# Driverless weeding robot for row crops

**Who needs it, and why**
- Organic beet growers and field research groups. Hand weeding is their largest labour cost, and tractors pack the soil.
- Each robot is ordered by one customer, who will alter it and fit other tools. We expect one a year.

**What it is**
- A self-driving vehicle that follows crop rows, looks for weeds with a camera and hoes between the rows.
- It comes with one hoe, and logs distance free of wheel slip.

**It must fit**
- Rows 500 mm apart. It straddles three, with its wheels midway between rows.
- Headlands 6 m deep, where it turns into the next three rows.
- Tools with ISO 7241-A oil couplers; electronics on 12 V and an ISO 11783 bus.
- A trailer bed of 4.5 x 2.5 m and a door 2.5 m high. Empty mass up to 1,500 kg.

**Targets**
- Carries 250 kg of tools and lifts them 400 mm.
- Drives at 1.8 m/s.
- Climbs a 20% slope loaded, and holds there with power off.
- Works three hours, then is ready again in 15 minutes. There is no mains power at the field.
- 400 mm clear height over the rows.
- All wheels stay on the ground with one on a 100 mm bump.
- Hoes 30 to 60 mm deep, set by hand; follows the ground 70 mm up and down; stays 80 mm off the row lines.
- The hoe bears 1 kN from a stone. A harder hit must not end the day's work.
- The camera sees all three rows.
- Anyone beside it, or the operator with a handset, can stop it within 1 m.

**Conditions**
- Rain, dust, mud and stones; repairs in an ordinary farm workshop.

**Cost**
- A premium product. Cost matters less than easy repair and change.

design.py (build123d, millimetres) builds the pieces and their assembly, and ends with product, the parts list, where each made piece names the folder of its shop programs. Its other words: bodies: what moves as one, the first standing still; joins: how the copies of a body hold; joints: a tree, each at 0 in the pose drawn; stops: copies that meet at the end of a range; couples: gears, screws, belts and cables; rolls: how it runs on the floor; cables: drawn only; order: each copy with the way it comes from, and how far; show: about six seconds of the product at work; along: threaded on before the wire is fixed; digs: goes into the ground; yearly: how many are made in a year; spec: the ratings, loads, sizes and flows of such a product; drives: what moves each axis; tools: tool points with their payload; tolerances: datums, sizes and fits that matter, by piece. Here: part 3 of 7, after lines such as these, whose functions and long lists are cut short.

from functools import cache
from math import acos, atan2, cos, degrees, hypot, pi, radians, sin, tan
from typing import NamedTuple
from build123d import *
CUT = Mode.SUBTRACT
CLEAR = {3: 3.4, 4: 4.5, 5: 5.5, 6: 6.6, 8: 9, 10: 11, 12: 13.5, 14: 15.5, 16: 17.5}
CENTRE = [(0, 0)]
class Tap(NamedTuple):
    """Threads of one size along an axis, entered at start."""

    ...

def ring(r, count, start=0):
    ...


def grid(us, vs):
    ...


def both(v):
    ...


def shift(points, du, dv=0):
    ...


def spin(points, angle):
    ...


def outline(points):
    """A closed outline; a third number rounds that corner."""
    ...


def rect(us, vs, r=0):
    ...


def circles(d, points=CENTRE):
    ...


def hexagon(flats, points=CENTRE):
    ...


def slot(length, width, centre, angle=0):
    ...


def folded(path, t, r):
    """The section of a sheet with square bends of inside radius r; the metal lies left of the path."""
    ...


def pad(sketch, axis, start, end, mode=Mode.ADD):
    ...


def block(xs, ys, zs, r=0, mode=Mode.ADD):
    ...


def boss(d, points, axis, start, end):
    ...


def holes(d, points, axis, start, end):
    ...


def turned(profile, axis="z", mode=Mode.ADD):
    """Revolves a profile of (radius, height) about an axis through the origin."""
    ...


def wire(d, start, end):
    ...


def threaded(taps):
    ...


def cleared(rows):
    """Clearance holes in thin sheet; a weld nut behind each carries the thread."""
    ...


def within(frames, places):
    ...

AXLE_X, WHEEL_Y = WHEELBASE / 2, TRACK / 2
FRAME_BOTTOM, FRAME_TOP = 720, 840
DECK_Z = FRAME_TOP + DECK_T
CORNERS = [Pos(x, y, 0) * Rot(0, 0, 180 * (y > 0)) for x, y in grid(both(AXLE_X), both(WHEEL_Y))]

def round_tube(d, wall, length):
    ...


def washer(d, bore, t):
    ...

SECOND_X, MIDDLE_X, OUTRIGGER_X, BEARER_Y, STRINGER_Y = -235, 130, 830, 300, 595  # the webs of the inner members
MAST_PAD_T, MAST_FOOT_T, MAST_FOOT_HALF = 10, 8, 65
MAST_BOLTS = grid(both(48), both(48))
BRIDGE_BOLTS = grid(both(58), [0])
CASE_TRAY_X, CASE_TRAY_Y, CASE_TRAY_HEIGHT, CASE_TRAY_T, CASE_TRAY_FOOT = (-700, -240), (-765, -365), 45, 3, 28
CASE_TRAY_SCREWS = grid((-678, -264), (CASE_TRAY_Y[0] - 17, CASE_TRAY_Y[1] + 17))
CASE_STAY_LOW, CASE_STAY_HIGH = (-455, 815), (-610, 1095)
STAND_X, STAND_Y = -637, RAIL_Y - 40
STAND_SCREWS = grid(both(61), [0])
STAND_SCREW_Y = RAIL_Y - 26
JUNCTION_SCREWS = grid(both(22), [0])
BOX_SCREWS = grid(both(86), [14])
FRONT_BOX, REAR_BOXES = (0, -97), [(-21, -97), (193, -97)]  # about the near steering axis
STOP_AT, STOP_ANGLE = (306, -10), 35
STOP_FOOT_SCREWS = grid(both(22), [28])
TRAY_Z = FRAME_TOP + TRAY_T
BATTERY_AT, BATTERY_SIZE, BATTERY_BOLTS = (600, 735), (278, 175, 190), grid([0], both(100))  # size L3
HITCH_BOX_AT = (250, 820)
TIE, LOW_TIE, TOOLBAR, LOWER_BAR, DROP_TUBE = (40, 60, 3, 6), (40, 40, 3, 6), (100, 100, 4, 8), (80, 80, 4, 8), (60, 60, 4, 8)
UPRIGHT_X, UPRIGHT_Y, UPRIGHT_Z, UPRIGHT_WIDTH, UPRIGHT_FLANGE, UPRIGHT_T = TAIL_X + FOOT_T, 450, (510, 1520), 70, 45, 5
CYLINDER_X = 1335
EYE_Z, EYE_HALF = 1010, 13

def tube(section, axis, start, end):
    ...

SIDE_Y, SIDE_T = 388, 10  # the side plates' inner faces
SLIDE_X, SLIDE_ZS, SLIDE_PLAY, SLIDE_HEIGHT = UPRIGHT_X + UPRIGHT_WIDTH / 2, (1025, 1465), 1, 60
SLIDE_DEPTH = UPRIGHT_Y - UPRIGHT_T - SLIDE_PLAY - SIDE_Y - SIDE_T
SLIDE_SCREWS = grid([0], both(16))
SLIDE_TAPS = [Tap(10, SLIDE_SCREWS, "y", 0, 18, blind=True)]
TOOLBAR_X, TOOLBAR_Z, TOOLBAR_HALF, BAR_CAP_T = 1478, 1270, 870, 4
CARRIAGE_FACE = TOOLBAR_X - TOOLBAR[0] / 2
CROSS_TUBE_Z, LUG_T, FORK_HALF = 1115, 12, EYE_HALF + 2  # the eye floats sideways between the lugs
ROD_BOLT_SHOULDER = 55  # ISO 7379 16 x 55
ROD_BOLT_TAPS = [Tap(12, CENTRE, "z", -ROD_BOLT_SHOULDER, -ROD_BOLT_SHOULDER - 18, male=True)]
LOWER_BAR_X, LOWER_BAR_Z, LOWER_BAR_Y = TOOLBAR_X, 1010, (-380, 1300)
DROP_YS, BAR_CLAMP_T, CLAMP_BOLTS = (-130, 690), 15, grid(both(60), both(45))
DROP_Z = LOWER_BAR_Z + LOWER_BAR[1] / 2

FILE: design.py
DROP_LENGTH = TOOLBAR_Z - TOOLBAR[1] / 2 - BAR_CLAMP_T - DROP_Z
DROP_PLATE_TAPS = [Tap(12, CLAMP_BOLTS, "z", BAR_CLAMP_T, 0)]


def make_carriage_side():
    """About the middle of the lower slide block."""
    face, top = CARRIAGE_FACE - SLIDE_X, SLIDE_ZS[1] - SLIDE_ZS[0] + 35
    with BuildPart() as part:
        pad(outline([(-27, -35, 5), (40, -35, 8), (face, 50, 8), (face, top - 72, 8), (40, top, 8), (-27, top, 5)]), "y", *both(SIDE_T / 2))
        holes(CLEAR[10], SLIDE_SCREWS + shift(SLIDE_SCREWS, 0, SLIDE_ZS[1] - SLIDE_ZS[0]), "y", *both(SIDE_T / 2))
    return part.part


SLIDE_HALF, SLIDE_R = UPRIGHT_WIDTH / 2 - UPRIGHT_T - SLIDE_PLAY, 6


def make_slide_block():
    with BuildPart() as part:
        pad(outline([(-SLIDE_HALF, 0), (SLIDE_HALF, 0), (SLIDE_HALF, SLIDE_DEPTH, SLIDE_R), (-SLIDE_HALF, SLIDE_DEPTH, SLIDE_R)]), "z", *both(SLIDE_HEIGHT / 2))
        threaded(SLIDE_TAPS)
    return part.part


def make_toolbar():
    with BuildPart() as part:
        tube(TOOLBAR, "y", *both(TOOLBAR_HALF))
    return part.part


def tube_cap(section, t):
    with BuildPart() as part:
        block(both(section[0] / 2), both(section[1] / 2), (0, t), section[3])
        holes(5, [(0, 10 - section[1] / 2)], "z", 0, t)  # vent and drain
    return part.part


def make_toolbar_cap():
    return tube_cap(TOOLBAR, BAR_CAP_T)


def make_cross_tube():
    with BuildPart() as part:
        tube(TIE, "y", *both(SIDE_Y))
        holes(5, [(0, 200)], "z", -TIE[1] / 2, 0)  # vent
    return part.part


def make_rod_lug():
    """About the rod's eye."""
    face, top = CARRIAGE_FACE - CYLINDER_X, CROSS_TUBE_Z - TIE[1] / 2 - EYE_Z
    with BuildPart() as part:
        pad(outline([(face, top), (face - TIE[0], top), (35, 35, 15), (-22, 22, 20), (-22, -24, 20), (45, -24, 25), (face, 40, 20)]), "y", *both(LUG_T / 2))
        holes(16.3, CENTRE, "y", *both(LUG_T / 2))
    return part.part


def make_rod_bolt():
    with BuildPart() as part:
        boss(24, CENTRE, "z", 0, 11)
        pad(hexagon(8), "z", 5, 11, CUT)
        boss(16, CENTRE, "z", -ROD_BOLT_SHOULDER, 0)
        threaded(ROD_BOLT_TAPS)
    return part.part


def make_lower_bar():
    with BuildPart() as part:
        tube(LOWER_BAR, "y", *LOWER_BAR_Y)
    return part.part


def make_lower_bar_cap():
    return tube_cap(LOWER_BAR, BAR_CAP_T)


def make_drop_tube():
    with BuildPart() as part:
        tube(DROP_TUBE, "z", 0, DROP_LENGTH)
    return part.part


def make_drop_plate():
    with BuildPart() as part:
        block(both(76), both(62), (0, BAR_CLAMP_T), 8)
        holes(8, CENTRE, "z", 0, BAR_CLAMP_T)  # vent
        threaded(DROP_PLATE_TAPS)
    return part.part


def make_bar_clamp():
    with BuildPart() as part:
        block(both(76), both(62), (0, BAR_CLAMP_T), 8)
        holes(CLEAR[12], CLAMP_BOLTS, "z", 0, BAR_CLAMP_T)
    return part.part


# ---------------------------------------------------------------- camera boom: profiles 40 x 80 and 40 x 40, slot 8

CELL, CORE_D = 40, 6.8
POST_X, POST_Z, BOOM_X, BOOM_Z = 1570, 1205, (1237, 2387), 2180
POST_LENGTH, BOOM_LENGTH = BOOM_Z - CELL / 2 - POST_Z, BOOM_X[1] - BOOM_X[0]
POST_CELLS = grid(both(CELL / 2), [0])
POST_BOLTS, POST_PLATE_T = grid(both(CELL / 2), (30, 100)), 8
POST_TAPS = [Tap(8, POST_CELLS, "z", POST_LENGTH, POST_LENGTH - 22)]
POST_PLATE_TAPS = [Tap(8, POST_BOLTS, "y", 0, POST_PLATE_T)]
BOOM_TAPS = [Tap(8, CENTRE, "x", BOOM_LENGTH, BOOM_LENGTH - 22)]
CAMERA_PLATE_T, CAMERA_SCREWS = 5, grid([0], (-38, -64))
CAMERA_TAPS = [Tap(4, CAMERA_SCREWS, "x", 0, 8)]


def slotted_profile(cells):
    t_slot = [(20, -4), (20, 4), (16, 4), (16, 9, 1), (13, 9, 1), (8, 4, 1), (8, -4, 1), (13, -9, 1), (16, -9, 1), (16, -4)]
    half = CELL * len(cells) / 2
    with BuildSketch() as sketch:
        RectangleRounded(2 * half, CELL, 3)
        for x, _ in cells:
            for angle in (0, 90, 180, 270):
                if angle % 180 or abs(x + cos(radians(angle)) * CELL / 2) > half - 1:
                    add(outline(t_slot).rotate(Axis.Z, angle).translate((x, 0)), mode=CUT)
        add(circles(CORE_D, cells), mode=CUT)
        if len(cells) > 1:
            RectangleRounded(22, 24, 4, mode=CUT)
    return sketch.sketch


def make_camera_post():
    with BuildPart() as part:
        pad(slotted_profile(POST_CELLS), "z", 0, POST_LENGTH)
        holes(CLEAR[8], POST_BOLTS, "y", *both(CELL / 2))
        threaded(POST_TAPS)
    return part.part


def make_camera_boom():
    with BuildPart() as part:
        pad(slotted_profile(CENTRE), "x", 0, BOOM_LENGTH)
        holes(CLEAR[8], shift(POST_CELLS, POST_X - BOOM_X[0]), "z", *both(CELL / 2))
        threaded(BOOM_TAPS)
    return part.part


def make_post_plate():
    root = TOOLBAR_X + TOOLBAR[0] / 2 - POST_X
    with BuildPart() as part:
        pad(outline([(root, 14), (CELL, 14, 6), (CELL, 116, 6), (root, 116)]), "y", 0, POST_PLATE_T)
        threaded(POST_PLATE_TAPS)
    return part.part


def make_camera_plate():
    with BuildPart() as part:
        pad(rect(both(CELL / 2), (-78, CELL / 2), 3), "x", 0, CAMERA_PLATE_T)
        holes(CLEAR[8], CENTRE, "x", 0, CAMERA_PLATE_T)
        holes(CLEAR[4], CAMERA_SCREWS, "x", 0, CAMERA_PLATE_T)
    return part.part


LENS_X, LENS_Z = 19, -84
CAMERA_TAPS += [Tap(25.4, [(LENS_X, 0)], "z", LENS_Z, LENS_Z + 5, fine=0.794)]  # C mount
LENS_TAPS = [Tap(25.4, CENTRE, "z", 0, 4, male=True, fine=0.794)]


def make_camera():
    with BuildPart() as part:
        block((0, 2 * LENS_X), both(22), (LENS_Z, -24), 4)
        block((LENS_X - 2, LENS_X + 10), both(7), (-24, -8), 2)  # IEEE 1394 plug
        threaded(CAMERA_TAPS)
    return part.part


def make_camera_lens():
    with BuildPart() as part:
        turned([(0, 0), (14, 0), (14, -10), (18, -10), (18, -22), (17, -22), (17, -26), (18, -26), (18, -38), (15, -38), (13, -34), (0, -34)])
        threaded(LENS_TAPS)
    return part.part


# ---------------------------------------------------------------- hoe element, about the foot of its post

HOE = Pos(1610, 250, 610)
HOE_X, HOE_Y, HOE_Z = HOE.position
HOE_POST, HOE_POST_LENGTH, HOE_FOOT = (70, 40, 3, 6), 570, ((-40, 114), (0, 95))
GUIDE_T, GUIDE_HALF, GUIDE_Z, CLAMP_T = 6, 24, (295, 545), 10
FLOAT = GUIDE_Z[0] - HOE_FOOT[1][1]  # until the foot meets the guide plates; the lift's whole stroke takes 131 of it
ROLLER_D, ROLLER_FLANGE, ROLLER_HALF, ROLLER_PLAY = 38, 4, GUIDE_HALF - 1.25, 0.25  # the coned flanges roll on the post's corners and guide it sideways
ROLLER_BEARING, THRUST_WASHER = (20, 26, 20), (35, 20.1, 1)  # two needle bearings HK 2020 in each roller, and a washer AS 2035 at each end
ROLLER_SLEEVE_BORE, BEARING_SINK = 12.2, 1  # the needles run on a hard sleeve, which the bolt clamps between the plates
GUIDE_REACH = HOE_POST[0] / 2 + ROLLER_D / 2 + ROLLER_PLAY
GUIDE_BOLTS = [(-GUIDE_REACH, 321), (-GUIDE_REACH, 520), (GUIDE_REACH, 380)]
GUIDE_LOBE_D = 60  # round the rear roller
GUIDE_BOLT_LENGTH = 90  # ISO 4014: the sleeve sits on its plain shank
GUIDE_BOLT_TAPS = [Tap(12, CENTRE, "z", 30 - GUIDE_BOLT_LENGTH, -GUIDE_BOLT_LENGTH, male=True)]
HOE_BACK_X, HOE_BAR_Z = LOWER_BAR_X + LOWER_BAR[0] / 2 - HOE_X, LOWER_BAR_Z - HOE_Z
HOE_CLAMP_BOLTS = grid(both(45), both(48))
HOE_BACK_TAPS = [Tap(10, HOE_CLAMP_BOLTS, "x", 0, CLAMP_T)]
STOP_PIN_D, STOP_PIN_LENGTH = 10, 60
STOP_PINS = [(0, GUIDE_Z[1] + STOP_PIN_D / 2)]
HOE_FOOT_T, FAR_FOOT_T = 10, 12
# Only the swing bolt and the shear bolt hold the far foot. At 2 kN on the blade, either way, the shear bolt parts and the foot swings away; driving ahead, that lifts the blade out
FOOT_BOLT, SHEAR_BOLT, SWING_BOLT = HOE_FOOT_BOLTS = [(-18, 20), (18, 20), (18, 72)]
SHEAR_BOLT_LENGTH, POST_BUSH = 80, (16, 2.5, HOE_POST[1])  # the bushes spare the post's thin walls
SHEAR_BOLT_TAPS = [Tap(10, CENTRE, "z", 0, -SHEAR_BOLT_LENGTH, male=True)]
SHANK_X, SHANK_T, SHANK_HALF, SHANK_BOTTOM, SHANK_TOP = 92, 12, 12.5, -148, 235
SHANK_TOE, SHANK_FILLET, SHANK_PLAY = 20, 10, 0.4
SHANK_BOLTS, HOLDER_T, SHANK_DROP = grid([SHANK_X], (22, 72)), 20, 140  # two holders with a clamp bolt each
SHANK_RISE = SHANK_BOLTS[0][1] - HOLDER_T / 2 - SHANK_BOTTOM - SHANK_TOE - SHANK_FILLET * (1 - sin(acos(1 - SHANK_PLAY / SHANK_FILLET)))
SHANK_FACE = HOE_POST[1] / 2 - SHANK_PLAY
BLADE_T, BLADE_BEVEL, BLADE_LAND, BLADE_SCREWS = 6, 20, 0.4, grid((35, 85), [0])
BLADE_EDGE = [(165, 105), (-25, 0), (165, -105)]
BLADE_BEVELS = [[(u + (v[0] - u) * t, w + (v[1] - w) * t) for t in (-0.3, 1.3)] for (u, w), v in zip(BLADE_EDGE, BLADE_EDGE[1:])]  # each runs out past the blade
FAR_FOOT_TAPS = [Tap(10, [SWING_BOLT, *SHANK_BOLTS], "y", 0, FAR_FOOT_T)]
COUNTERSINK = 13.44  # ISO 10642 M6
SHANK_TAPS = [Tap(6, BLADE_SCREWS, "z", 0, 13, blind=True)]
SHANK = HOE * Pos(SHANK_X, SHANK_FACE - SHANK_T / 2, SHANK_BOTTOM)


def make_guide_plate():
    back, (low, high) = HOE_BACK_X + CLAMP_T, GUIDE_Z
    with BuildPart() as part:
        pad(outline([(back, low, 5), (35, low, 8), (75, low + 50, 8), (75, high, 5), (back, high, 5)]), "y", *both(GUIDE_T / 2))
        boss(GUIDE_LOBE_D, GUIDE_BOLTS[2:], "y", *both(GUIDE_T / 2))
        holes(CLEAR[12], GUIDE_BOLTS, "y", *both(GUIDE_T / 2))
    return part.part


def make_hoe_back():
    with BuildPart() as part:
        pad(rect(both(62), both(66), 8), "x", 0, CLAMP_T)
        threaded(HOE_BACK_TAPS)
    return part.part


def make_hoe_clamp():
    with BuildPart() as part:
        pad(rect(both(62), both(66), 8), "x", -CLAMP_T, 0)
        holes(CLEAR[10], HOE_CLAMP_BOLTS, "x", -CLAMP_T, 0)
    return part.part


ROLLER_RIM, ROLLER_SEAT_R = ROLLER_D / 2 + ROLLER_FLANGE, ROLLER_BEARING[1] / 2 - 0.01  # its bore is N7
ROLLER_TREAD = HOE_POST[1] / 2 - 3  # the flanges begin where they clear the post's corners
ROLLER_WAIST = [(ROLLER_RIM, ROLLER_TREAD + ROLLER_FLANGE), (ROLLER_D / 2, ROLLER_TREAD), (ROLLER_D / 2, -ROLLER_TREAD), (ROLLER_RIM, -ROLLER_TREAD - ROLLER_FLANGE)]
ROLLER_END = [(ROLLER_SEAT_R, ROLLER_HALF - 1), (ROLLER_SEAT_R + 0.5, ROLLER_HALF), (ROLLER_RIM, ROLLER_HALF)]
ROLLER_BLANK = ROLLER_END + [(r, -z) for r, z in ROLLER_END[::-1]]


def make_guide_roller():
    with BuildPart() as part:
        turned(ROLLER_BLANK)
        turned(ROLLER_WAIST, mode=CUT)
    return part.part


def make_needle_bearing():
    """Its cup and needles, as one ring."""
    bore, d, width = ROLLER_BEARING
    return washer(d, bore + 0.04, width)


def make_thrust_washer():
    return washer(*THRUST_WASHER)


def make_guide_bolt():
    flats, head = HEX_HEAD[12][:2]
    with BuildPart() as part:
        pad(hexagon(flats), "z", 0, head)
        boss(12, CENTRE, "z", -GUIDE_BOLT_LENGTH, 0)
    return part.part


def make_roller_sleeve():
    return washer(ROLLER_BEARING[0], ROLLER_SLEEVE_BORE, 2 * GUIDE_HALF)


def make_hoe_post():
    with BuildPart() as part:
        tube(HOE_POST, "z", 0, HOE_POST_LENGTH)
        holes(STOP_PIN_D, STOP_PINS, "y", *both(HOE_POST[1] / 2))
        holes(POST_BUSH[0] + 0.25, [SHEAR_BOLT, SWING_BOLT], "y", *both(HOE_POST[1] / 2))
        holes(CLEAR[10], [FOOT_BOLT], "y", -HOE_POST[1] / 2, 0)
    return part.part


def make_post_bush():
    return round_tube(*POST_BUSH)


def make_shear_bolt():
    flats, head = HEX_HEAD[10][:2]
    with BuildPart() as part:
        threaded(SHEAR_BOLT_TAPS)
        pad(hexagon(flats), "z", 0, head)
    return part.part


def make_stop_pin():
    return round_tube(STOP_PIN_D, 2, STOP_PIN_LENGTH)


def make_near_hoe_foot():
    with BuildPart() as part:
        pad(rect(*HOE_FOOT, 6), "y", 0, HOE_FOOT_T)
        holes(CLEAR[10], HOE_FOOT_BOLTS, "y", 0, HOE_FOOT_T)
    return part.part


def make_far_hoe_foot():
    with BuildPart() as part:
        pad(rect(*HOE_FOOT, 6), "y", 0, FAR_FOOT_T)
        holes(CLEAR[10], [SHEAR_BOLT], "y", 0, FAR_FOOT_T)
        threaded(FAR_FOOT_TAPS)
    return part.part


def make_shank_holder():
    """Welded to the far foot, whose bolt presses the shank into the notch."""
    half = HOE_FOOT[0][1] - SHANK_X
    with BuildPart() as part:
        pad(outline([(-half, 0), (-half, -32, 6), (half, -32, 6), (half, 0)]), "z", *both(HOLDER_T / 2))
        block(both(SHANK_HALF + SHANK_PLAY), (-SHANK_T - SHANK_PLAY, 0), both(HOLDER_T / 2), mode=CUT)
    return part.part


def make_hoe_shank():
    top = SHANK_TOP - SHANK_BOTTOM
    with BuildPart() as part:
        pad(outline([(-SHANK_HALF, 0), (165, 0), (165, SHANK_TOE, 6), (SHANK_HALF, SHANK_TOE, SHANK_FILLET), (SHANK_HALF, top, 3), (-SHANK_HALF, top, 3)]), "y", *both(SHANK_T / 2))
        threaded(SHANK_TAPS)
    return part.part


def make_hoe_blade():
    (tip_x, tip_y), nose = BLADE_EDGE[0], BLADE_EDGE[1]
    land, run = BLADE_LAND, (BLADE_T - BLADE_LAND) / tan(radians(BLADE_BEVEL))
    with BuildPart() as part:
        pad(outline([nose, (tip_x, -tip_y), (tip_x, 45 - tip_y), (105, -16, 10), (105, 16, 10), (tip_x, tip_y - 45), (tip_x, tip_y)]), "z", -BLADE_T, 0)
        for a, b in zip(BLADE_EDGE, BLADE_EDGE[1:]):
            along = (Vector(*b) - Vector(*a)).normalized()
            plane = Plane(origin=(*a, land - BLADE_T), x_dir=(-along.Y, along.X, 0), z_dir=along)
            extrude(plane * outline([(0, 0), (run, BLADE_T - land), (0, BLADE_T - land)]), 300, both=True, mode=CUT)
        holes(CLEAR[6], BLADE_SCREWS, "z", -BLADE_T, 0)
        with Locations(*[(x, y, -BLADE_T) for x, y in BLADE_SCREWS]):  # the heads lie flush, out of the soil's way
            Cone(COUNTERSINK / 2, CLEAR[6] / 2, (COUNTERSINK - CLEAR[6]) / 2, align=(Align.CENTER, Align.CENTER, Align.MIN), mode=CUT)
    return part.part


# The gauge wheel's arm, about the wheel's axle; z runs up the slanted tube.
GAUGE_SLOPE, GAUGE_R, GAUGE_HALF = 48, 110, 30
DEPTH_TUBE, DEPTH_ARM, DEPTH_TUBE_Z, DEPTH_CAP_T = (30, 30, 2, 3), (25, 25, 2, 3), (225, 545), 6
GAUGE = Pos(1421, HOE_Y + HOE_POST[1] / 2 + FAR_FOOT_T + DEPTH_TUBE[1] / 2, 459) * Rot(0, 90 - GAUGE_SLOPE, 0)
DEPTH_TRAVEL, ARM_NUT_T, COLLAR_NUT_T, DRAG_T = 110, 10, 11.4, 2
DEPTH_ARM_Z = (-22, DEPTH_TUBE_Z[1] - COLLAR_NUT_T - DEPTH_TRAVEL - ARM_NUT_T)
CRANK_HUB_Z, CRANK_HUB_D, CRANK_HUB_LENGTH = DEPTH_TUBE_Z[1] + DEPTH_CAP_T + 0.85 * DRAG_T, 20, 32
DEPTH_SCREW_TIP, DEPTH_SCREW_LENGTH = CRANK_HUB_Z + 13, 160  # its head lies inside the arm, and keeps the arm from being wound out
DEPTH = (DEPTH_SCREW_TIP - DEPTH_SCREW_LENGTH - DEPTH_ARM_Z[1], DEPTH_TRAVEL)
DEPTH_TUBE_NUTS = [Tap(6, [(0, 15)], "x", DEPTH_TUBE[2] - DEPTH_TUBE[0] / 2, -DEPTH_TUBE[0] / 2)]  # for the screw that locks the arm
DOUBLER_T, DOUBLER_WIDTH, DOUBLER_TOP = 3, 32, 90
CRANK_D, CRANK_REACH, CRANK_GRIP, CRANK_BEND, CRANK_Z_IN_HUB = 8, 85, 70, 16, 25
ARM_NUT_TAPS = [Tap(10, CENTRE, "z", ARM_NUT_T, 0)]
DEPTH_SCREW_TAPS = [Tap(10, CENTRE, "z", 0, -DEPTH_SCREW_LENGTH, male=True)]  # threaded to the head, for the arm's nut to run on
CRANK_HUB_TAPS = [Tap(10, CENTRE, "z", 0, 14, blind=True), Tap(5, [(0, 7)], "y", CRANK_HUB_D / 2, 4)]
GAUGE_AXLE_D, GAUGE_AXLE_LENGTH = 20, 2 * GAUGE_HALF + 7
GAUGE_AXLE_PROFILE = [(6.25, 0), (15, 0), (15, 6), (GAUGE_AXLE_D / 2 - 0.04, 6), (GAUGE_AXLE_D / 2 - 0.04, GAUGE_AXLE_LENGTH - 0.5), (GAUGE_AXLE_D / 2 - 0.5, GAUGE_AXLE_LENGTH), (6.25, GAUGE_AXLE_LENGTH)]
GAUGE_HUB = GAUGE * Pos(0, DEPTH_ARM[1] / 2 + DOUBLER_T, 0) * Rot(-90, 0, 0)


def make_depth_tube():
    with BuildPart() as part:
        tube(DEPTH_TUBE, "z", 0, DEPTH_TUBE_Z[1] - DEPTH_TUBE_Z[0])
        cleared(DEPTH_TUBE_NUTS)
    return part.part


def make_depth_cap():
    with BuildPart() as part:
        block(both(DEPTH_TUBE[0] / 2), both(DEPTH_TUBE[1] / 2), (0, DEPTH_CAP_T), DEPTH_TUBE[3])
        holes(10.3, CENTRE, "z", 0, DEPTH_CAP_T)
    return part.part


def make_depth_arm():
    with BuildPart() as part:
        tube(DEPTH_ARM, "z", *DEPTH_ARM_Z)
        holes(12.5, CENTRE, "y", *both(DEPTH_ARM[1] / 2))
    return part.part


def make_arm_doubler():
    with BuildPart() as part:
        pad(rect(both(DOUBLER_WIDTH / 2), (DEPTH_ARM_Z[0], DOUBLER_TOP), 4), "y", *both(DOUBLER_T / 2))
        holes(12.5, CENTRE, "y", *both(DOUBLER_T / 2))
        holes(8, [(0, 42)], "y", *both(DOUBLER_T / 2))  # for a plug weld
    return part.part


ARM_SPACER = (18, 2.5, DEPTH_ARM[1] - 2 * DEPTH_ARM[2] - 0.2)  # keeps the axle bolt from crushing the arm


def make_arm_spacer():
    return round_tube(*ARM_SPACER)


def make_arm_nut():
    with BuildPart() as part:
        block(both(11.5), both(11.5), (0, ARM_NUT_T), 2)
        threaded(ARM_NUT_TAPS)
    return part.part


def make_depth_screw():
    head, key = SOCKET_HEAD[10]
    with BuildPart() as part:
        threaded(DEPTH_SCREW_TAPS)
        boss(head, CENTRE, "z", 0, 10)
        pad(hexagon(key), "z", 5, 10, CUT)
    return part.part


def make_drag_washer():
    """Squeezed under the crank's hub, it keeps the depth as set."""
    return washer(CRANK_HUB_D, 10.5, DRAG_T)


def make_crank_hub():
    with BuildPart() as part:
        boss(CRANK_HUB_D, CENTRE, "z", 0, CRANK_HUB_LENGTH)
        holes(CRANK_D + 0.1, [(0, CRANK_Z_IN_HUB)], "x", *both(CRANK_HUB_D / 2))
        threaded(CRANK_HUB_TAPS)
    return part.part


def make_depth_crank():
    with BuildPart() as part:
        with BuildLine():
            FilletPolyline((-CRANK_HUB_D / 2, 0, 0), (CRANK_REACH, 0, 0), (CRANK_REACH, 0, CRANK_GRIP), radius=CRANK_BEND)
        with BuildSketch(Plane.YZ.offset(-CRANK_HUB_D / 2)):
            Circle(CRANK_D / 2)
        sweep()
    return part.part


def make_gauge_axle():
    with BuildPart() as part:
        turned(GAUGE_AXLE_PROFILE)
    return part.part


def make_gauge_hub():
    half = [(GAUGE_AXLE_D / 2, GAUGE_HALF), (20, GAUGE_HALF), (22, 6), (54, 6), (58, 24), (66, 24), (66, 20), (62, 20)]
    with BuildPart() as part:
        turned(half + [(r, -z) for r, z in half[::-1]])
        holes(16, ring(39, 5), "z", *both(GAUGE_HALF))
    return part.part


def make_gauge_tyre():
    half = [(62, 20), (66, 20), (66, 24), (80, GAUGE_HALF, 10), (GAUGE_R, GAUGE_HALF - 2, 22)]
    with BuildPart() as part:
        turned(half + [(p[0], -p[1], *p[2:]) for p in half[::-1]])
    return part.part


# ---------------------------------------------------------------- measuring wheel; its arm about the pivot

TRAIL_POST, TRAIL_ARM, TRAIL_SLOPE, TRAIL_LENGTH, TRAIL_TAIL, TRAIL_HALF = (50, 50, 3, 6), (25, 25, 2, 3), 4, 790, 22, 50
TRAIL_AT = (LOWER_BAR_X + (LOWER_BAR[0] + TRAIL_POST[0]) / 2, 1250, 688)
TRAIL = Pos(*TRAIL_AT) * Rot(0, TRAIL_SLOPE, 0)
TRAIL_STOP_DROP, TRAIL_STOP_T, TRAIL_SLEEVE_D, TRAIL_SLEEVE_WALL = 18, 8, 18, 2.9
TRAIL_SLEEVE_HALF = TRAIL_HALF - 0.5
TRAIL_RISE = TRAIL_SLOPE + degrees(atan2(TRAIL_TAIL, TRAIL_ARM[1] / 2) - acos(TRAIL_STOP_DROP / hypot(TRAIL_TAIL, TRAIL_ARM[1] / 2)))
SPOKED_AT, SPOKED_R, SPOKES, DROPOUT_T = (440, 38), 305, 32, 5  # 24 inch
SPOKED = TRAIL * Pos(SPOKED_AT[0], 0, SPOKED_AT[1]) * Rot(90, 0, 0)
ENCODER_SCREWS = grid([-42], both(13))
MAGNET_RING_D, HUB_NOSE_D, HUB_NOSE, ENCODER_GAP = 80, 28, (30, 36), 1.5  # the head faces the ring's side
ENCODER_T = TRAIL_HALF - HUB_NOSE[1] - ENCODER_GAP
ENCODER_TAPS = [Tap(4, ENCODER_SCREWS, "y", 0, 9)]
TRAIL_BRIDGE_X, TRAIL_WIDTH = TRAIL_LENGTH - 20, 2 * (TRAIL_HALF + TRAIL_ARM[0])
TRAIL_TIE_SLEEVE = (12, 1.5)  # keeps the tie bolt from crushing the arms
SPOKED_AXLE_TAPS = [Tap(10, CENTRE, "z", s * TRAIL_HALF, s * 70, male=True, fine=1) for s in (-1, 1)]


def make_trail_post():
    with BuildPart() as part:
        tube(TRAIL_POST, "z", -TRAIL_STOP_DROP, DROP_Z - TRAIL_AT[2])
        holes(TRAIL_SLEEVE_D + 0.25, CENTRE, "y", *both(TRAIL_POST[1] / 2))
    return part.part


def make_trail_stop():
    edge = (TRAIL_STOP_DROP * cos(radians(TRAIL_SLOPE)) - TRAIL_ARM[1] / 2) / sin(radians(TRAIL_SLOPE))
    with BuildPart() as part:
        block((-34, edge), both(82), (-TRAIL_STOP_T, 0), 5)
        holes(10, CENTRE, "z", -TRAIL_STOP_T, 0)  # drain
    return part.part


def make_trail_sleeve():
    return round_tube(TRAIL_SLEEVE_D, TRAIL_SLEEVE_WALL, 2 * TRAIL_SLEEVE_HALF)


def make_trail_arm():
    with BuildPart() as part:
        tube(TRAIL_ARM, "x", -TRAIL_TAIL, TRAIL_LENGTH)
        holes(12.1, grid((0, TRAIL_BRIDGE_X), [0]), "y", *both(TRAIL_ARM[0] / 2))
    return part.part


def make_trail_bridge():
    with BuildPart() as part:
        tube(TRAIL_ARM, "y", *both(TRAIL_HALF))
        holes(4, CENTRE, "z", -TRAIL_ARM[1] / 2, 0)  # vent
    return part.part


def make_trail_tie_sleeve():
    return round_tube(*TRAIL_TIE_SLEEVE, TRAIL_WIDTH)


def make_dropout():
    """About the wheel's axle."""
    bottom = TRAIL_ARM[1] / 2 - SPOKED_AT[1]
    with BuildPart() as part:
        pad(outline([(-64, bottom), (26, bottom), (22, 22, 5), (-64, 22, 5)]), "y", *both(DROPOUT_T / 2))
        pad(slot(60, 10.3, (0, 30 - 10.3 / 2), 90), "y", *both(DROPOUT_T / 2), CUT)
        holes(CLEAR[4], ENCODER_SCREWS, "y", *both(DROPOUT_T / 2))
    return part.part


def make_spoked_wheel():
    hub = [(7.53, HUB_NOSE[1]), (HUB_NOSE_D / 2, HUB_NOSE[1]), (HUB_NOSE_D / 2, HUB_NOSE[0]), (26, HUB_NOSE[0]), (26, 27), (12, 24)]
    with BuildPart() as part:
        turned(hub + [(r, -z) for r, z in hub[::-1]])
        turned([(268, -7), (268, 7), (284, 13), (284, 11), (273, 6), (273, -6), (284, -11), (284, -13)])
        for k, (inner, outer) in enumerate(zip(ring(22, SPOKES), ring(270.5, SPOKES))):
            wire(2, (*spin([inner], 60 if k % 4 < 2 else -60)[0], 28.5 if k % 2 else -28.5), (*outer, 0))
    return part.part


def make_spoked_tyre():
    with BuildPart() as part:
        turned([(273, -6), (284, -11), (284.5, -17), (SPOKED_R, -17, 15), (SPOKED_R, 17, 15), (284.5, 17), (284, 11), (273, 6)])
    return part.part


def make_spoked_axle():
    half = [(0, TRAIL_HALF), (10, TRAIL_HALF), (10, 36.1), (7.5, 36.1)]
    with BuildPart() as part:
        turned(half + [(r, -z) for r, z in half[::-1]])
        threaded(SPOKED_AXLE_TAPS)
    return part.part


def make_wheel_encoder():
    with BuildPart() as part:
        pad(rect((-62, -22), both(19), 4), "y", 0, ENCODER_T)
        threaded(ENCODER_TAPS)
    return part.part


def make_magnet_ring():
    return washer(MAGNET_RING_D, HUB_NOSE_D, HUB_NOSE[1] - HUB_NOSE[0])


# ---------------------------------------------------------------- antenna masts

MAST_D, MAST_WALL, DISC_D, DISC_Z, DISC_SHEET, DISC_HOLE, STRUT_D = 50, 3, 500, 1883, 2, 132, 10
FRONT_MAST_Z, FRONT_MAST_TOP = FRAME_TOP + MAST_PAD_T + MAST_FOOT_T, 1775
MAST_SLEEVE_D, MAST_SLEEVE_WALL, MAST_SLEEVE_Z, MAST_RIM_D, MAST_RIM_T = 55, 2.4, 1585, 66, 10
FRONT_STRUT = (MAST_SLEEVE_D / 2, 1712), (145, DISC_Z)
BRIDGE, BRIDGE_FOOT_T, BRIDGE_RISE = (80, 40, 3, 6), 8, 65  # it stands on posts, clear of the bell housing as the engine moves

REAR_MAST_Z, REAR_MAST_TOP, TOWER_PLATE_T = FRAME_TOP + BRIDGE_FOOT_T + BRIDGE_RISE + BRIDGE[1], 1437, 8
TOWER_Z = REAR_MAST_TOP + TOWER_PLATE_T
REAR_STRUT = (62, TOWER_Z), (162, DISC_Z)
ANTENNA_SCREWS, ANTENNA_SOCKET = ring(76, 4, 22.5), (-30, -30, -40)
ANTENNA_TAPS = [Tap(5, ANTENNA_SCREWS, "z", 0, 10)]
AERIAL_Z, AERIAL_REACH, AERIAL_T = 1632, 58, 3
AERIAL_TAPS = [Tap(16, CENTRE, "z", 0, -20, male=True, fine=1.5)]
TOWER_SCREWS, TOWER_FOOT_T, TOWER_BASE, LENS_HEIGHT = grid(both(58), [0]), 5, 185, 41
TOWER_PLATE_TAPS = [Tap(5, TOWER_SCREWS, "z", TOWER_PLATE_T, 0)]


def make_mast_foot():
    with BuildPart() as part:
        block(both(MAST_FOOT_HALF), both(MAST_FOOT_HALF), (0, MAST_FOOT_T), 10)
        holes(CLEAR[8], MAST_BOLTS, "z", 0, MAST_FOOT_T)
    return part.part


def make_front_mast():
    with BuildPart() as part:
        add(round_tube(MAST_D, MAST_WALL, FRONT_MAST_TOP - FRONT_MAST_Z))
        holes(6, [(0, 20)], "x", 0, MAST_D / 2)  # drain
    return part.part


def make_mast_sleeve():
    return round_tube(MAST_SLEEVE_D, MAST_SLEEVE_WALL, FRONT_MAST_TOP - MAST_SLEEVE_Z)


def make_mast_rim():
    return washer(MAST_RIM_D, MAST_D + 0.3, MAST_RIM_T)


def make_rear_mast():
    return round_tube(MAST_D, MAST_WALL, REAR_MAST_TOP - REAR_MAST_Z)


def lean(ends):
    """A strut's angle from upright, and its length."""
    (r0, z0), (r1, z1) = ends
    return degrees(atan2(r1 - r0, z1 - z0)), hypot(r1 - r0, z1 - z0)


def strut(ends, foot_mitre):
    angle, length = lean(ends)
    low, high = (STRUT_D * tan(radians(a)) for a in (foot_mitre, angle))
    with BuildPart() as part:
        boss(STRUT_D, CENTRE, "z", -STRUT_D, length + STRUT_D)
        pad(outline([(-STRUT_D, -low), (STRUT_D, low), (STRUT_D, length + high), (-STRUT_D, length - high)]), "y", *both(STRUT_D), Mode.INTERSECT)
    return part.part


FRONT_STRUT_MITRE, REAR_STRUT_MITRE = lean(FRONT_STRUT)[0] - 90, lean(REAR_STRUT)[0]


def make_front_strut():
    return strut(FRONT_STRUT, FRONT_STRUT_MITRE)


def make_rear_strut():
    return strut(REAR_STRUT, REAR_STRUT_MITRE)


def strut_places(x, ends, start):
    return [Pos(x, 0, 0) * Rot(0, 0, start + 90 * k) * Pos(ends[0][0], 0, ends[0][1]) * Rot(0, lean(ends)[0], 0) for k in range(4)]


def make_antenna_disc():
    with BuildPart() as part:
        add(washer(DISC_D, DISC_HOLE, DISC_SHEET))
        holes(CLEAR[5], ANTENNA_SCREWS, "z", 0, DISC_SHEET)
    return part.part


def make_gnss_antenna():
    with BuildPart() as part:
        turned([(0, -26), (20, -26), (58, -16, 6), (64, 0), (88, 0), (88, 14, 6), (45, 32, 60), (0, 32)])
        boss(14, [ANTENNA_SOCKET[:2]], "z", ANTENNA_SOCKET[2], -10)
        threaded(ANTENNA_TAPS)
    return part.part


def make_aerial_bracket():
    with BuildPart() as part:
        pad(folded([(0, -44), (0, 0), (-AERIAL_REACH - 28, 0)], AERIAL_T, 4), "y", *both(24))
        holes(16.5, [(-AERIAL_REACH, 0)], "z", -AERIAL_T, 0)
    return part.part


def make_radio_aerial():
    with BuildPart() as part:
        turned([(0, 0), (36, 0), (36, 14), (18, 50), (18, 88, 4), (0, 88)])
        for x, y in ring(1, 3, 60):  # ground-plane radials
            wire(4, (30 * x, 30 * y, 7), (88 * x, 88 * y, 7))
            wire(3, (85 * x, 85 * y, 7), (150 * x, 150 * y, -48))
        threaded(AERIAL_TAPS)
    return part.part


def make_bridge():
    with BuildPart() as part:
        tube(BRIDGE, "y", *both(BEARER_Y))
        holes(10, CENTRE, "z", 0, BRIDGE[1] / 2)  # drains the mast
    return part.part


def make_bridge_post():
    with BuildPart() as part:
        tube(BRIDGE, "z", 0, BRIDGE_RISE)
        holes(5, [(0, 12)], "y", 0, BRIDGE[1] / 2)  # vent and drain
    return part.part


def make_bridge_foot():
    with BuildPart() as part:
        block(both(74), both(26), (0, BRIDGE_FOOT_T), 6)
        holes(CLEAR[8], BRIDGE_BOLTS, "z", 0, BRIDGE_FOOT_T)
    return part.part


def make_tower_plate():
    with BuildPart() as part:
        boss(156, CENTRE, "z", 0, TOWER_PLATE_T)
        threaded(TOWER_PLATE_TAPS)
    return part.part


def make_tower_base():
    with BuildPart() as part:
        block(both(68), both(22), (0, TOWER_FOOT_T), 6)
        block(both(45), both(30), (TOWER_FOOT_T, TOWER_BASE), 6)
        holes(CLEAR[5], TOWER_SCREWS, "z", 0, TOWER_FOOT_T)
    return part.part


def make_tower_lens():
    with BuildPart() as part:
        turned([(0, 0), (33, 0), (33, 3), (35, 3), (35, LENS_HEIGHT - 3), (33, LENS_HEIGHT - 3), (33, LENS_HEIGHT), (0, LENS_HEIGHT)])
    return part.part


# ---------------------------------------------------------------- computer cases, about the middle of their floors

CASE_WALL, CASE_EDGE = 4, 16
LOWER_CASE, LOWER_LID_HEIGHT, UPPER_CASE, UPPER_LID_HEIGHT, LID_OPEN = (425, 340, 125), 52, (420, 300, 125), 42, 105
CASE_Z = FRAME_TOP + CASE_TRAY_HEIGHT
LOWER_AT = (-468, -570, CASE_Z)
UPPER_AT = (SECOND_X - UPPER_CASE[0] / 2, -525, CASE_Z + LOWER_CASE[2] + LOWER_LID_HEIGHT)
UPPER_LID = Pos(UPPER_AT[0], UPPER_AT[1] + UPPER_CASE[1] / 2, UPPER_AT[2] + UPPER_CASE[2]) * Rot(-LID_OPEN, 0, 0) * Pos(0, -UPPER_CASE[1] / 2, 0)
CASE_JOIN_SCREWS = grid(both(140), (-100, 70))  # about the upper case
COMPUTER, RECEIVER, MODEM = ((-70, 0), (220, 250, 130)), ((120, -70), (130, 140, 55)), ((120, 92), (70, 96, 35))  # place and size
UNIT_STAND, CASE_DRAINS, CASE_DRAIN_D = 8, [(-195, -150), (195, 150)], 6  # the units stand clear of the floor, which drains through the tray
EXIT_AT, EXIT_OPENING, EXIT_SIZE, EXIT_SCREWS = (-110, 83), (110, 44), (150, 62, 16), grid(both(67), [0])  # the fan's air leaves through a filter
UNIT_FOOT_T, FAN_T, FAN_HOLE, FAN_AT, FAN_SCREWS = 3, 16, 76, (105, 66), ring(50.5, 2, 45)
UPPER_FAN_AT, UPPER_EXIT_AT, AIR_SHAFT = (95, 66), (0, 86), 55  # in the laptop case's ends; the foam leaves a shaft behind the fan, and the air crosses over the laptop
FOAM_DEPTH, STAY_T = 62, 3


def unit_screws(unit):
    return grid([0], both(unit[1][1] / 2 + 10))


CASE_FLOOR_SCREWS = [p for unit in (COMPUTER, RECEIVER, MODEM) for p in shift(unit_screws(unit), *unit[0])]
CASE_TRAY_NUTS = [Tap(5, shift(CASE_FLOOR_SCREWS, *LOWER_AT[:2]), "z", CASE_TRAY_HEIGHT, CASE_TRAY_HEIGHT - CASE_TRAY_T)]
CASE_CABLE_HOLES, LAPTOP_CABLE_HOLE, GROMMET_D = grid((-120, -60, 60, 120), [30]), (-150, 78), 22
LOWER_CASE_TAPS = [Tap(4, shift(FAN_SCREWS, *FAN_AT), "x", LOWER_CASE[0] / 2, LOWER_CASE[0] / 2 - CASE_WALL),
                   Tap(4, shift(EXIT_SCREWS, *EXIT_AT), "y", LOWER_CASE[1] / 2, LOWER_CASE[1] / 2 - CASE_WALL)]
UPPER_CASE_TAPS = [Tap(4, shift(FAN_SCREWS, *UPPER_FAN_AT), "x", UPPER_CASE[0] / 2, UPPER_CASE[0] / 2 - CASE_WALL),
                   Tap(4, shift(EXIT_SCREWS, *UPPER_EXIT_AT), "x", -UPPER_CASE[0] / 2, CASE_WALL - UPPER_CASE[0] / 2)]
STAY_IN_CASE = (CASE_STAY_HIGH[0] - UPPER_AT[1], CASE_STAY_HIGH[1] - UPPER_AT[2])


def make_case_tray():
    (near, far), top = CASE_TRAY_Y, CASE_TRAY_HEIGHT - CASE_TRAY_T
    with BuildPart() as part:
        pad(folded([(near - CASE_TRAY_FOOT, 0), (near + CASE_TRAY_T, 0), (near + CASE_TRAY_T, top), (far - CASE_TRAY_T, top), (far - CASE_TRAY_T, 0), (far + CASE_TRAY_FOOT, 0)], CASE_TRAY_T, 3), "x", *CASE_TRAY_X)
        holes(CLEAR[6], CASE_TRAY_SCREWS, "z", 0, CASE_TRAY_T)
        holes(2 * CASE_DRAIN_D, shift(CASE_DRAINS, *LOWER_AT[:2]), "z", top, CASE_TRAY_HEIGHT)
        cleared(CASE_TRAY_NUTS)
    return part.part


def case_shell(size, height, lid):
    """Half a flight case: ribbed panels set back between edge profiles."""
    x, y = size[0] / 2, size[1] / 2
    block(both(x), both(y), (0, height), 8)
    for s in (-1, 1):
        for z in range(CASE_EDGE, int(height) - CASE_EDGE - 4, 12):
            pad(rect(both(x - CASE_EDGE - 6), (z, z + 8)), "y", s * y, s * (y - 1.5), CUT)
            pad(rect((-50, 40), (z, z + 8)), "x", s * x, s * (x - 1.5), CUT)
    for corner in grid(both(x - 12), [12 - y]):  # corner caps
        with Locations((*corner, height - 19 if lid else 18)):
            Sphere(18)
    block(both(x - CASE_WALL), both(y - CASE_WALL), (0, height - CASE_WALL) if lid else (CASE_WALL, height), 4, CUT)
    if lid:
        for at in both(x - 62):  # the catches' keepers
            pad(rect((at - 20, at + 20), (2, 20), 4), "y", -y - 4, 2 - y)
            pad(rect((at - 9, at + 9), (2, 9), 2), "y", -y - 10, -y - 4)
    else:
        for at in both(x - 62):  # butterfly catches
            pad(rect((at - 26, at + 26), (height - 58, height - 4), 5), "y", -y - 4, 2 - y)
            boss(34, [(at, height - 32)], "y", -y - 9, -y - 4)
        pad(rect(both(72), (height - 62, height - 18), 5), "y", -y - 2, 2 - y)  # handle plate


def make_lower_case():
    x, y = LOWER_CASE[0] / 2, LOWER_CASE[1] / 2
    with BuildPart() as part:
        case_shell(LOWER_CASE, LOWER_CASE[2], False)
        pad(rect((-76, -56), (CASE_EDGE, LOWER_CASE[2] - CASE_EDGE)), "x", x, x + 2)  # stiffening strip
        holes(CLEAR[5], CASE_FLOOR_SCREWS, "z", 0, CASE_WALL)
        holes(GROMMET_D, CASE_CABLE_HOLES, "y", y - CASE_WALL, y)
        holes(CASE_DRAIN_D, CASE_DRAINS, "z", 0, CASE_WALL)
        pad(rect(*[(at - side / 2, at + side / 2) for at, side in zip(EXIT_AT, EXIT_OPENING)], 5), "y", y - CASE_WALL, y, CUT)
        pad(rect(*[(at - side / 2, at + side / 2) for at, side in zip(EXIT_AT, EXIT_SIZE)]) - rect(*[(at - side / 2, at + side / 2) for at, side in zip(EXIT_AT, EXIT_OPENING)], 5), "y", y - 2, y)  # a flat seat
        holes(FAN_HOLE, [FAN_AT], "x", x - CASE_WALL, x)
        threaded(LOWER_CASE_TAPS)
    return part.part


def make_lower_case_lid():
    with BuildPart() as part:
        case_shell(LOWER_CASE, LOWER_LID_HEIGHT, True)
        holes(CLEAR[5], shift(CASE_JOIN_SCREWS, UPPER_AT[0] - LOWER_AT[0], UPPER_AT[1] - LOWER_AT[1]), "z", 0, LOWER_LID_HEIGHT)
    return part.part


def make_upper_case():
    x, y = UPPER_CASE[0] / 2, UPPER_CASE[1] / 2
    with BuildPart() as part:
        case_shell(UPPER_CASE, UPPER_CASE[2], False)
        holes(CLEAR[5], CASE_JOIN_SCREWS, "z", 0, CASE_WALL)
        holes(CLEAR[6], [STAY_IN_CASE], "x", x - CASE_WALL, x)
        holes(GROMMET_D, [LAPTOP_CABLE_HOLE], "y", y - CASE_WALL, y)
        holes(FAN_HOLE, [UPPER_FAN_AT], "x", x - CASE_WALL, x)
        pad(rect(*[(at - side / 2, at + side / 2) for at, side in zip(UPPER_EXIT_AT, EXIT_OPENING)], 5), "x", -x, CASE_WALL - x, CUT)
        pad(rect(*[(at - side / 2, at + side / 2) for at, side in zip(UPPER_EXIT_AT, EXIT_SIZE)]) - rect(*[(at - side / 2, at + side / 2) for at, side in zip(UPPER_EXIT_AT, EXIT_OPENING)], 5), "x", -x, 2 - x)  # a flat seat
        threaded(UPPER_CASE_TAPS)
        boss(7, [(y, UPPER_CASE[2])], "x", *both(x - 20))  # hinge
    return part.part


def make_upper_case_lid():
    with BuildPart() as part:
        case_shell(UPPER_CASE, UPPER_LID_HEIGHT, True)
        holes(7, [(UPPER_CASE[1] / 2, 0)], "x", *both(UPPER_CASE[0] / 2 - 20))
    return part.part


def make_lid_foam():
    with BuildPart() as part:
        block(both(UPPER_CASE[0] / 2 - CASE_WALL), both(UPPER_CASE[1] / 2 - CASE_WALL), (1, UPPER_LID_HEIGHT - CASE_WALL), 4)
    return part.part


def make_case_foam():
    with BuildPart() as part:
        block((CASE_WALL - UPPER_CASE[0] / 2, UPPER_CASE[0] / 2 - AIR_SHAFT), both(UPPER_CASE[1] / 2 - CASE_WALL), (CASE_WALL, FOAM_DEPTH), 4)
        holes(16, CASE_JOIN_SCREWS, "z", CASE_WALL, 20)
    return part.part


def make_grommet():
    r = GROMMET_D / 2
    with BuildPart() as part:
        turned([(r - 2.5, 2), (r + 2, 2), (r + 2, 0), (r, 0), (r, -CASE_WALL), (r + 1, -CASE_WALL), (r, -CASE_WALL - 3), (r - 2.5, -CASE_WALL - 3)])
    return part.part


def make_case_handle():
    with BuildPart() as part:
        pad(outline([(-62, 18), (-62, -22, 18), (62, -22, 18), (62, 18), (48, 18), (48, -6, 8), (-48, -6, 8), (-48, 18)]), "y", -14, 0)
    return part.part


def make_case_fan():
    with BuildPart() as part:
        pad(rect(both(42), both(42), 6), "x", 0, FAN_T - 4)
        boss(104, CENTRE, "x", FAN_T - 4, FAN_T)
        for d in (80, 62, 44):  # finger guard
            pad(circles(d) - circles(d - 10) - rect(both(45), both(3)), "x", 0, FAN_T, CUT)
        holes(CLEAR[4], FAN_SCREWS, "x", 0, FAN_T)
    return part.part


def make_exit_filter():
    (width, height, depth), (open_x, open_z) = EXIT_SIZE, (side / 2 for side in EXIT_OPENING)
    with BuildPart() as part:
        pad(rect(both(width / 2), both(height / 2), 4), "y", 0, depth)
        pad(rect(both(open_x), both(open_z), 5), "y", 0, CASE_WALL, CUT)
        for z in range(-20, 21, 10):  # louvres, sloping down and out
            pad(outline([(CASE_WALL, z), (depth, z - 8), (depth, z - 1), (CASE_WALL, z + 7)]), "x", *both(open_x - 5), CUT)
        holes(CLEAR[4], EXIT_SCREWS, "y", 0, depth)
    return part.part


def make_exit_mat():
    with BuildPart() as part:
        pad(rect(*[both(side / 2) for side in EXIT_OPENING], 5), "y", -CASE_WALL, CASE_WALL)
    return part.part


def make_fan_mat():
    with BuildPart() as part:
        boss(FAN_HOLE, CENTRE, "x", -CASE_WALL, 0)
    return part.part


def make_case_stay():
    span = Vector(*CASE_STAY_HIGH) - Vector(*CASE_STAY_LOW)
    middle, angle = (span.X / 2, span.Y / 2), degrees(atan2(span.Y, span.X))
    with BuildPart() as part:
        pad(slot(span.length + 40, 40, middle, angle), "x", 0, STAY_T)
        pad(slot(span.length - 50, 14, middle, angle), "x", 0, STAY_T, CUT)
        holes(CLEAR[6], [(0, 0), (span.X, span.Y)], "x", 0, STAY_T)
    return part.part


def make_unit(unit):
    w, d, h = unit[1]
    with BuildPart() as part:
        block(both(w / 2), both(d / 2), (UNIT_STAND, UNIT_STAND + h), 4)
        block(both(20), both(d / 2), (0, UNIT_STAND))
        block(both(20), both(d / 2 + 19), (0, UNIT_FOOT_T), 4)
        holes(CLEAR[5], unit_screws(unit), "z", 0, UNIT_FOOT_T)
    return part.part


LAPTOP_AT, LAPTOP, SCREEN_LEAN = (UPPER_AT[0] - 14, UPPER_AT[1] - 8, UPPER_AT[2] + FOAM_DEPTH), (324, 244, 26), 12
DISPLAY = both(150), (20, 216)
SCREEN = Pos(0, LAPTOP[1] / 2 - 9, LAPTOP[2] - 4) * Rot(-SCREEN_LEAN, 0, 0)


def make_laptop():
    with BuildPart() as part:
        block(both(LAPTOP[0] / 2), both(LAPTOP[1] / 2), (0, LAPTOP[2]), 8)
        block(both(140), (-25, 85), (LAPTOP[2] - 2, LAPTOP[2]), 3, CUT)  # keyboard
        extrude(SCREEN * (Plane.XZ * rect(both(LAPTOP[0] / 2), (0, 228), 8)), -9)
        extrude(SCREEN * (Plane.XZ * rect(*DISPLAY)), -2, mode=CUT)
        extrude(SCREEN * (Plane.XZ * slot(44, 6, (0, 223))), 3)  # latch
    return part.part


def make_laptop_screen():
    with BuildPart() as part:
        pad(rect(*DISPLAY), "y", 0.5, 2)
    return part.part


# ---------------------------------------------------------------- electrics

BOX_HALF, BOX_HEIGHT, BOX_DEPTH, BOX_LID, BOX_WALL, BOX_LUG_T = 78, 100, 20, 15, 3, 5
BOX_LID_SCREWS = grid(both(70), (8, BOX_HEIGHT - 8))
BOARD_SIZE, BOARD_T, BOARD_HOLES = (110, 76), 1.6, grid(both(50), both(33))
BOARD_AT, BOARD_Y, BOARD_CORNER, BOARD_HOLE_D, BOARD_PLUG_X = (6, BOX_HEIGHT / 2), 12, 2, 3.2, -42
BOARD = Pos(BOARD_AT[0], BOARD_Y, BOARD_AT[1]) * Rot(90, 0, 0)
GLAND_ZS, GLAND_END, GLAND_BORE = (23, 41, 59, 77), -BOX_HALF - 20, 7
BOX_TAPS = [Tap(4, BOX_LID_SCREWS, "y", -BOX_DEPTH, 12 - BOX_DEPTH), Tap(3, shift(BOARD_HOLES, *BOARD_AT), "y", BOARD_Y, BOARD_Y + 6.5)]
NODES = [*[CORNERS[k] * Pos(*FRONT_BOX, DECK_Z) for k in (0, 1)],
         *[Pos(AXLE_X + x, s * (WHEEL_Y - y), DECK_Z) * Rot(0, 0, 90 + 90 * s) for s in (-1, 1) for x, y in REAR_BOXES], Pos(*HITCH_BOX_AT, TRAY_Z) * Rot(0, 0, 180)]


def box_room(start, end):
    pad(rect(both(BOX_HALF - BOX_WALL), (BOX_WALL, BOX_HEIGHT - BOX_WALL)) - circles(14, BOX_LID_SCREWS), "y", start, end, CUT)


def make_node_box():
    with BuildPart() as part:
        pad(rect(both(BOX_HALF), (0, BOX_HEIGHT), 4), "y", *both(BOX_DEPTH))
        block(both(BOX_HALF + 16), both(BOX_DEPTH), (0, BOX_LUG_T), 3)
        box_room(-BOX_DEPTH, BOX_DEPTH - BOX_WALL)
        boss(7, shift(BOARD_HOLES, *BOARD_AT), "y", BOARD_Y, BOX_DEPTH - 1)
        pad(hexagon(15, grid([0], GLAND_ZS)), "x", GLAND_END, 1 - BOX_HALF)
        holes(GLAND_BORE, grid([0], GLAND_ZS), "x", GLAND_END, BOX_WALL - BOX_HALF)
        holes(CLEAR[5], BOX_SCREWS, "z", 0, BOX_LUG_T)
        threaded(BOX_TAPS)
    return part.part


def make_node_lid():
    with BuildPart() as part:
        pad(rect(both(BOX_HALF), (0, BOX_HEIGHT), 4), "y", -BOX_DEPTH - BOX_LID, -BOX_DEPTH)
        box_room(BOX_WALL - BOX_DEPTH - BOX_LID, -BOX_DEPTH)
        holes(CLEAR[4], BOX_LID_SCREWS, "y", -BOX_DEPTH - BOX_LID, -BOX_DEPTH)
    return part.part


def make_node_board():
    with BuildPart() as part:
        block(both(BOARD_SIZE[0] / 2), both(BOARD_SIZE[1] / 2), (0, BOARD_T), BOARD_CORNER)
        holes(BOARD_HOLE_D, BOARD_HOLES, "z", 0, BOARD_T)
    return part.part


STOP_T, STOP_POST_T, STAND_HEIGHT, STOP_POST_Z, STOP_HALF, STOP_BOX = 3, 6, 40, 150, 38, 55
STOP_SCREWS = grid(both(24), [0])
STOP_TAPS = [Tap(5, STOP_SCREWS, "z", 0, 15)]
STANDS = [Pos(STAND_X, s * STAND_Y, FRAME_TOP) * Rot(0, 0, 90 + 90 * s) for s in (-1, 1)]
STOP_POSTS = [Pos(AXLE_X + STOP_AT[0], s * (WHEEL_Y - STOP_AT[1]), DECK_Z) * Rot(0, 0, 90 + s * (90 - STOP_ANGLE)) for s in (-1, 1)]
STOPS = [*within(STANDS, [Pos(0, 0, STAND_HEIGHT) * Rot(0, 0, 180)]), *within(STOP_POSTS, [Pos(0, 0, STOP_POST_Z) * Rot(90, 0, 0)])]
STAND_HOLES = shift(STAND_SCREWS, 0, STAND_Y - STAND_SCREW_Y)


def make_stop_stand():
    side, top = STOP_HALF + 3, STAND_HEIGHT - STOP_T
    with BuildPart() as part:
        pad(folded([(-73, 0), (-side, 0), (-side, top), (side, top), (side, 0), (73, 0)], STOP_T, 3), "y", *both(STOP_HALF))
        holes(CLEAR[6], STAND_HOLES, "z", 0, STOP_T)
        holes(CLEAR[5], STOP_SCREWS, "z", top, STAND_HEIGHT)
    return part.part


def make_stop_post():
    with BuildPart() as part:
        pad(folded([(0, STOP_POST_Z + STOP_HALF), (0, 0), (42, 0)], STOP_POST_T, 10), "x", *both(STOP_HALF - 2))
        holes(CLEAR[6], STOP_FOOT_SCREWS, "z", 0, STOP_POST_T)
        holes(CLEAR[5], shift(STOP_SCREWS, 0, STOP_POST_Z), "y", 0, STOP_POST_T)
    return part.part


def make_stop_switch():
    with BuildPart() as part:
        block(both(STOP_HALF), both(STOP_HALF), (0, STOP_BOX), 8)
        turned([(12, STOP_BOX), (30, STOP_BOX), (36, STOP_BOX + 18), (12, STOP_BOX + 18)])
        boss(16, [(0, 22)], "y", -STOP_HALF - 16, -STOP_HALF)  # gland
        threaded(STOP_TAPS)
    return part.part


def make_stop_mushroom():
    with BuildPart() as part:
        turned([(0, STOP_BOX), (12, STOP_BOX), (12, STOP_BOX + 24), (45, STOP_BOX + 24), (45, STOP_BOX + 55, 28), (0, STOP_BOX + 58)])
    return part.part


JUNCTION_GLANDS, JUNCTION_GLAND_Z = grid([0], both(13)), -62


def make_junction_box():
    with BuildPart() as part:
        block(both(33), both(26), (-50, 0), 5)
        boss(14, JUNCTION_GLANDS, "z", JUNCTION_GLAND_Z, -50)
        holes(CLEAR[4], JUNCTION_SCREWS, "z", -50, 0)
    return part.part


BATTERY_POSTS, BATTERY_BAR_T = grid(both(110), [-55]), 4


def make_battery():
    w, d, h = BATTERY_SIZE
    with BuildPart() as part:
        block(both(w / 2), both(d / 2), (0, h), 6)
        for s in (-1, 1):
            block(sorted((s * 80, s * w / 2)), (-d / 2, -25), (h - 22, h), mode=CUT)
        boss(18, BATTERY_POSTS, "z", h - 22, h - 3)
    return part.part


def make_battery_bar():
    with BuildPart() as part:
        block(both(20), both(115), (0, BATTERY_BAR_T), 6)
        holes(CLEAR[8], BATTERY_BOLTS, "z", 0, BATTERY_BAR_T)
    return part.part
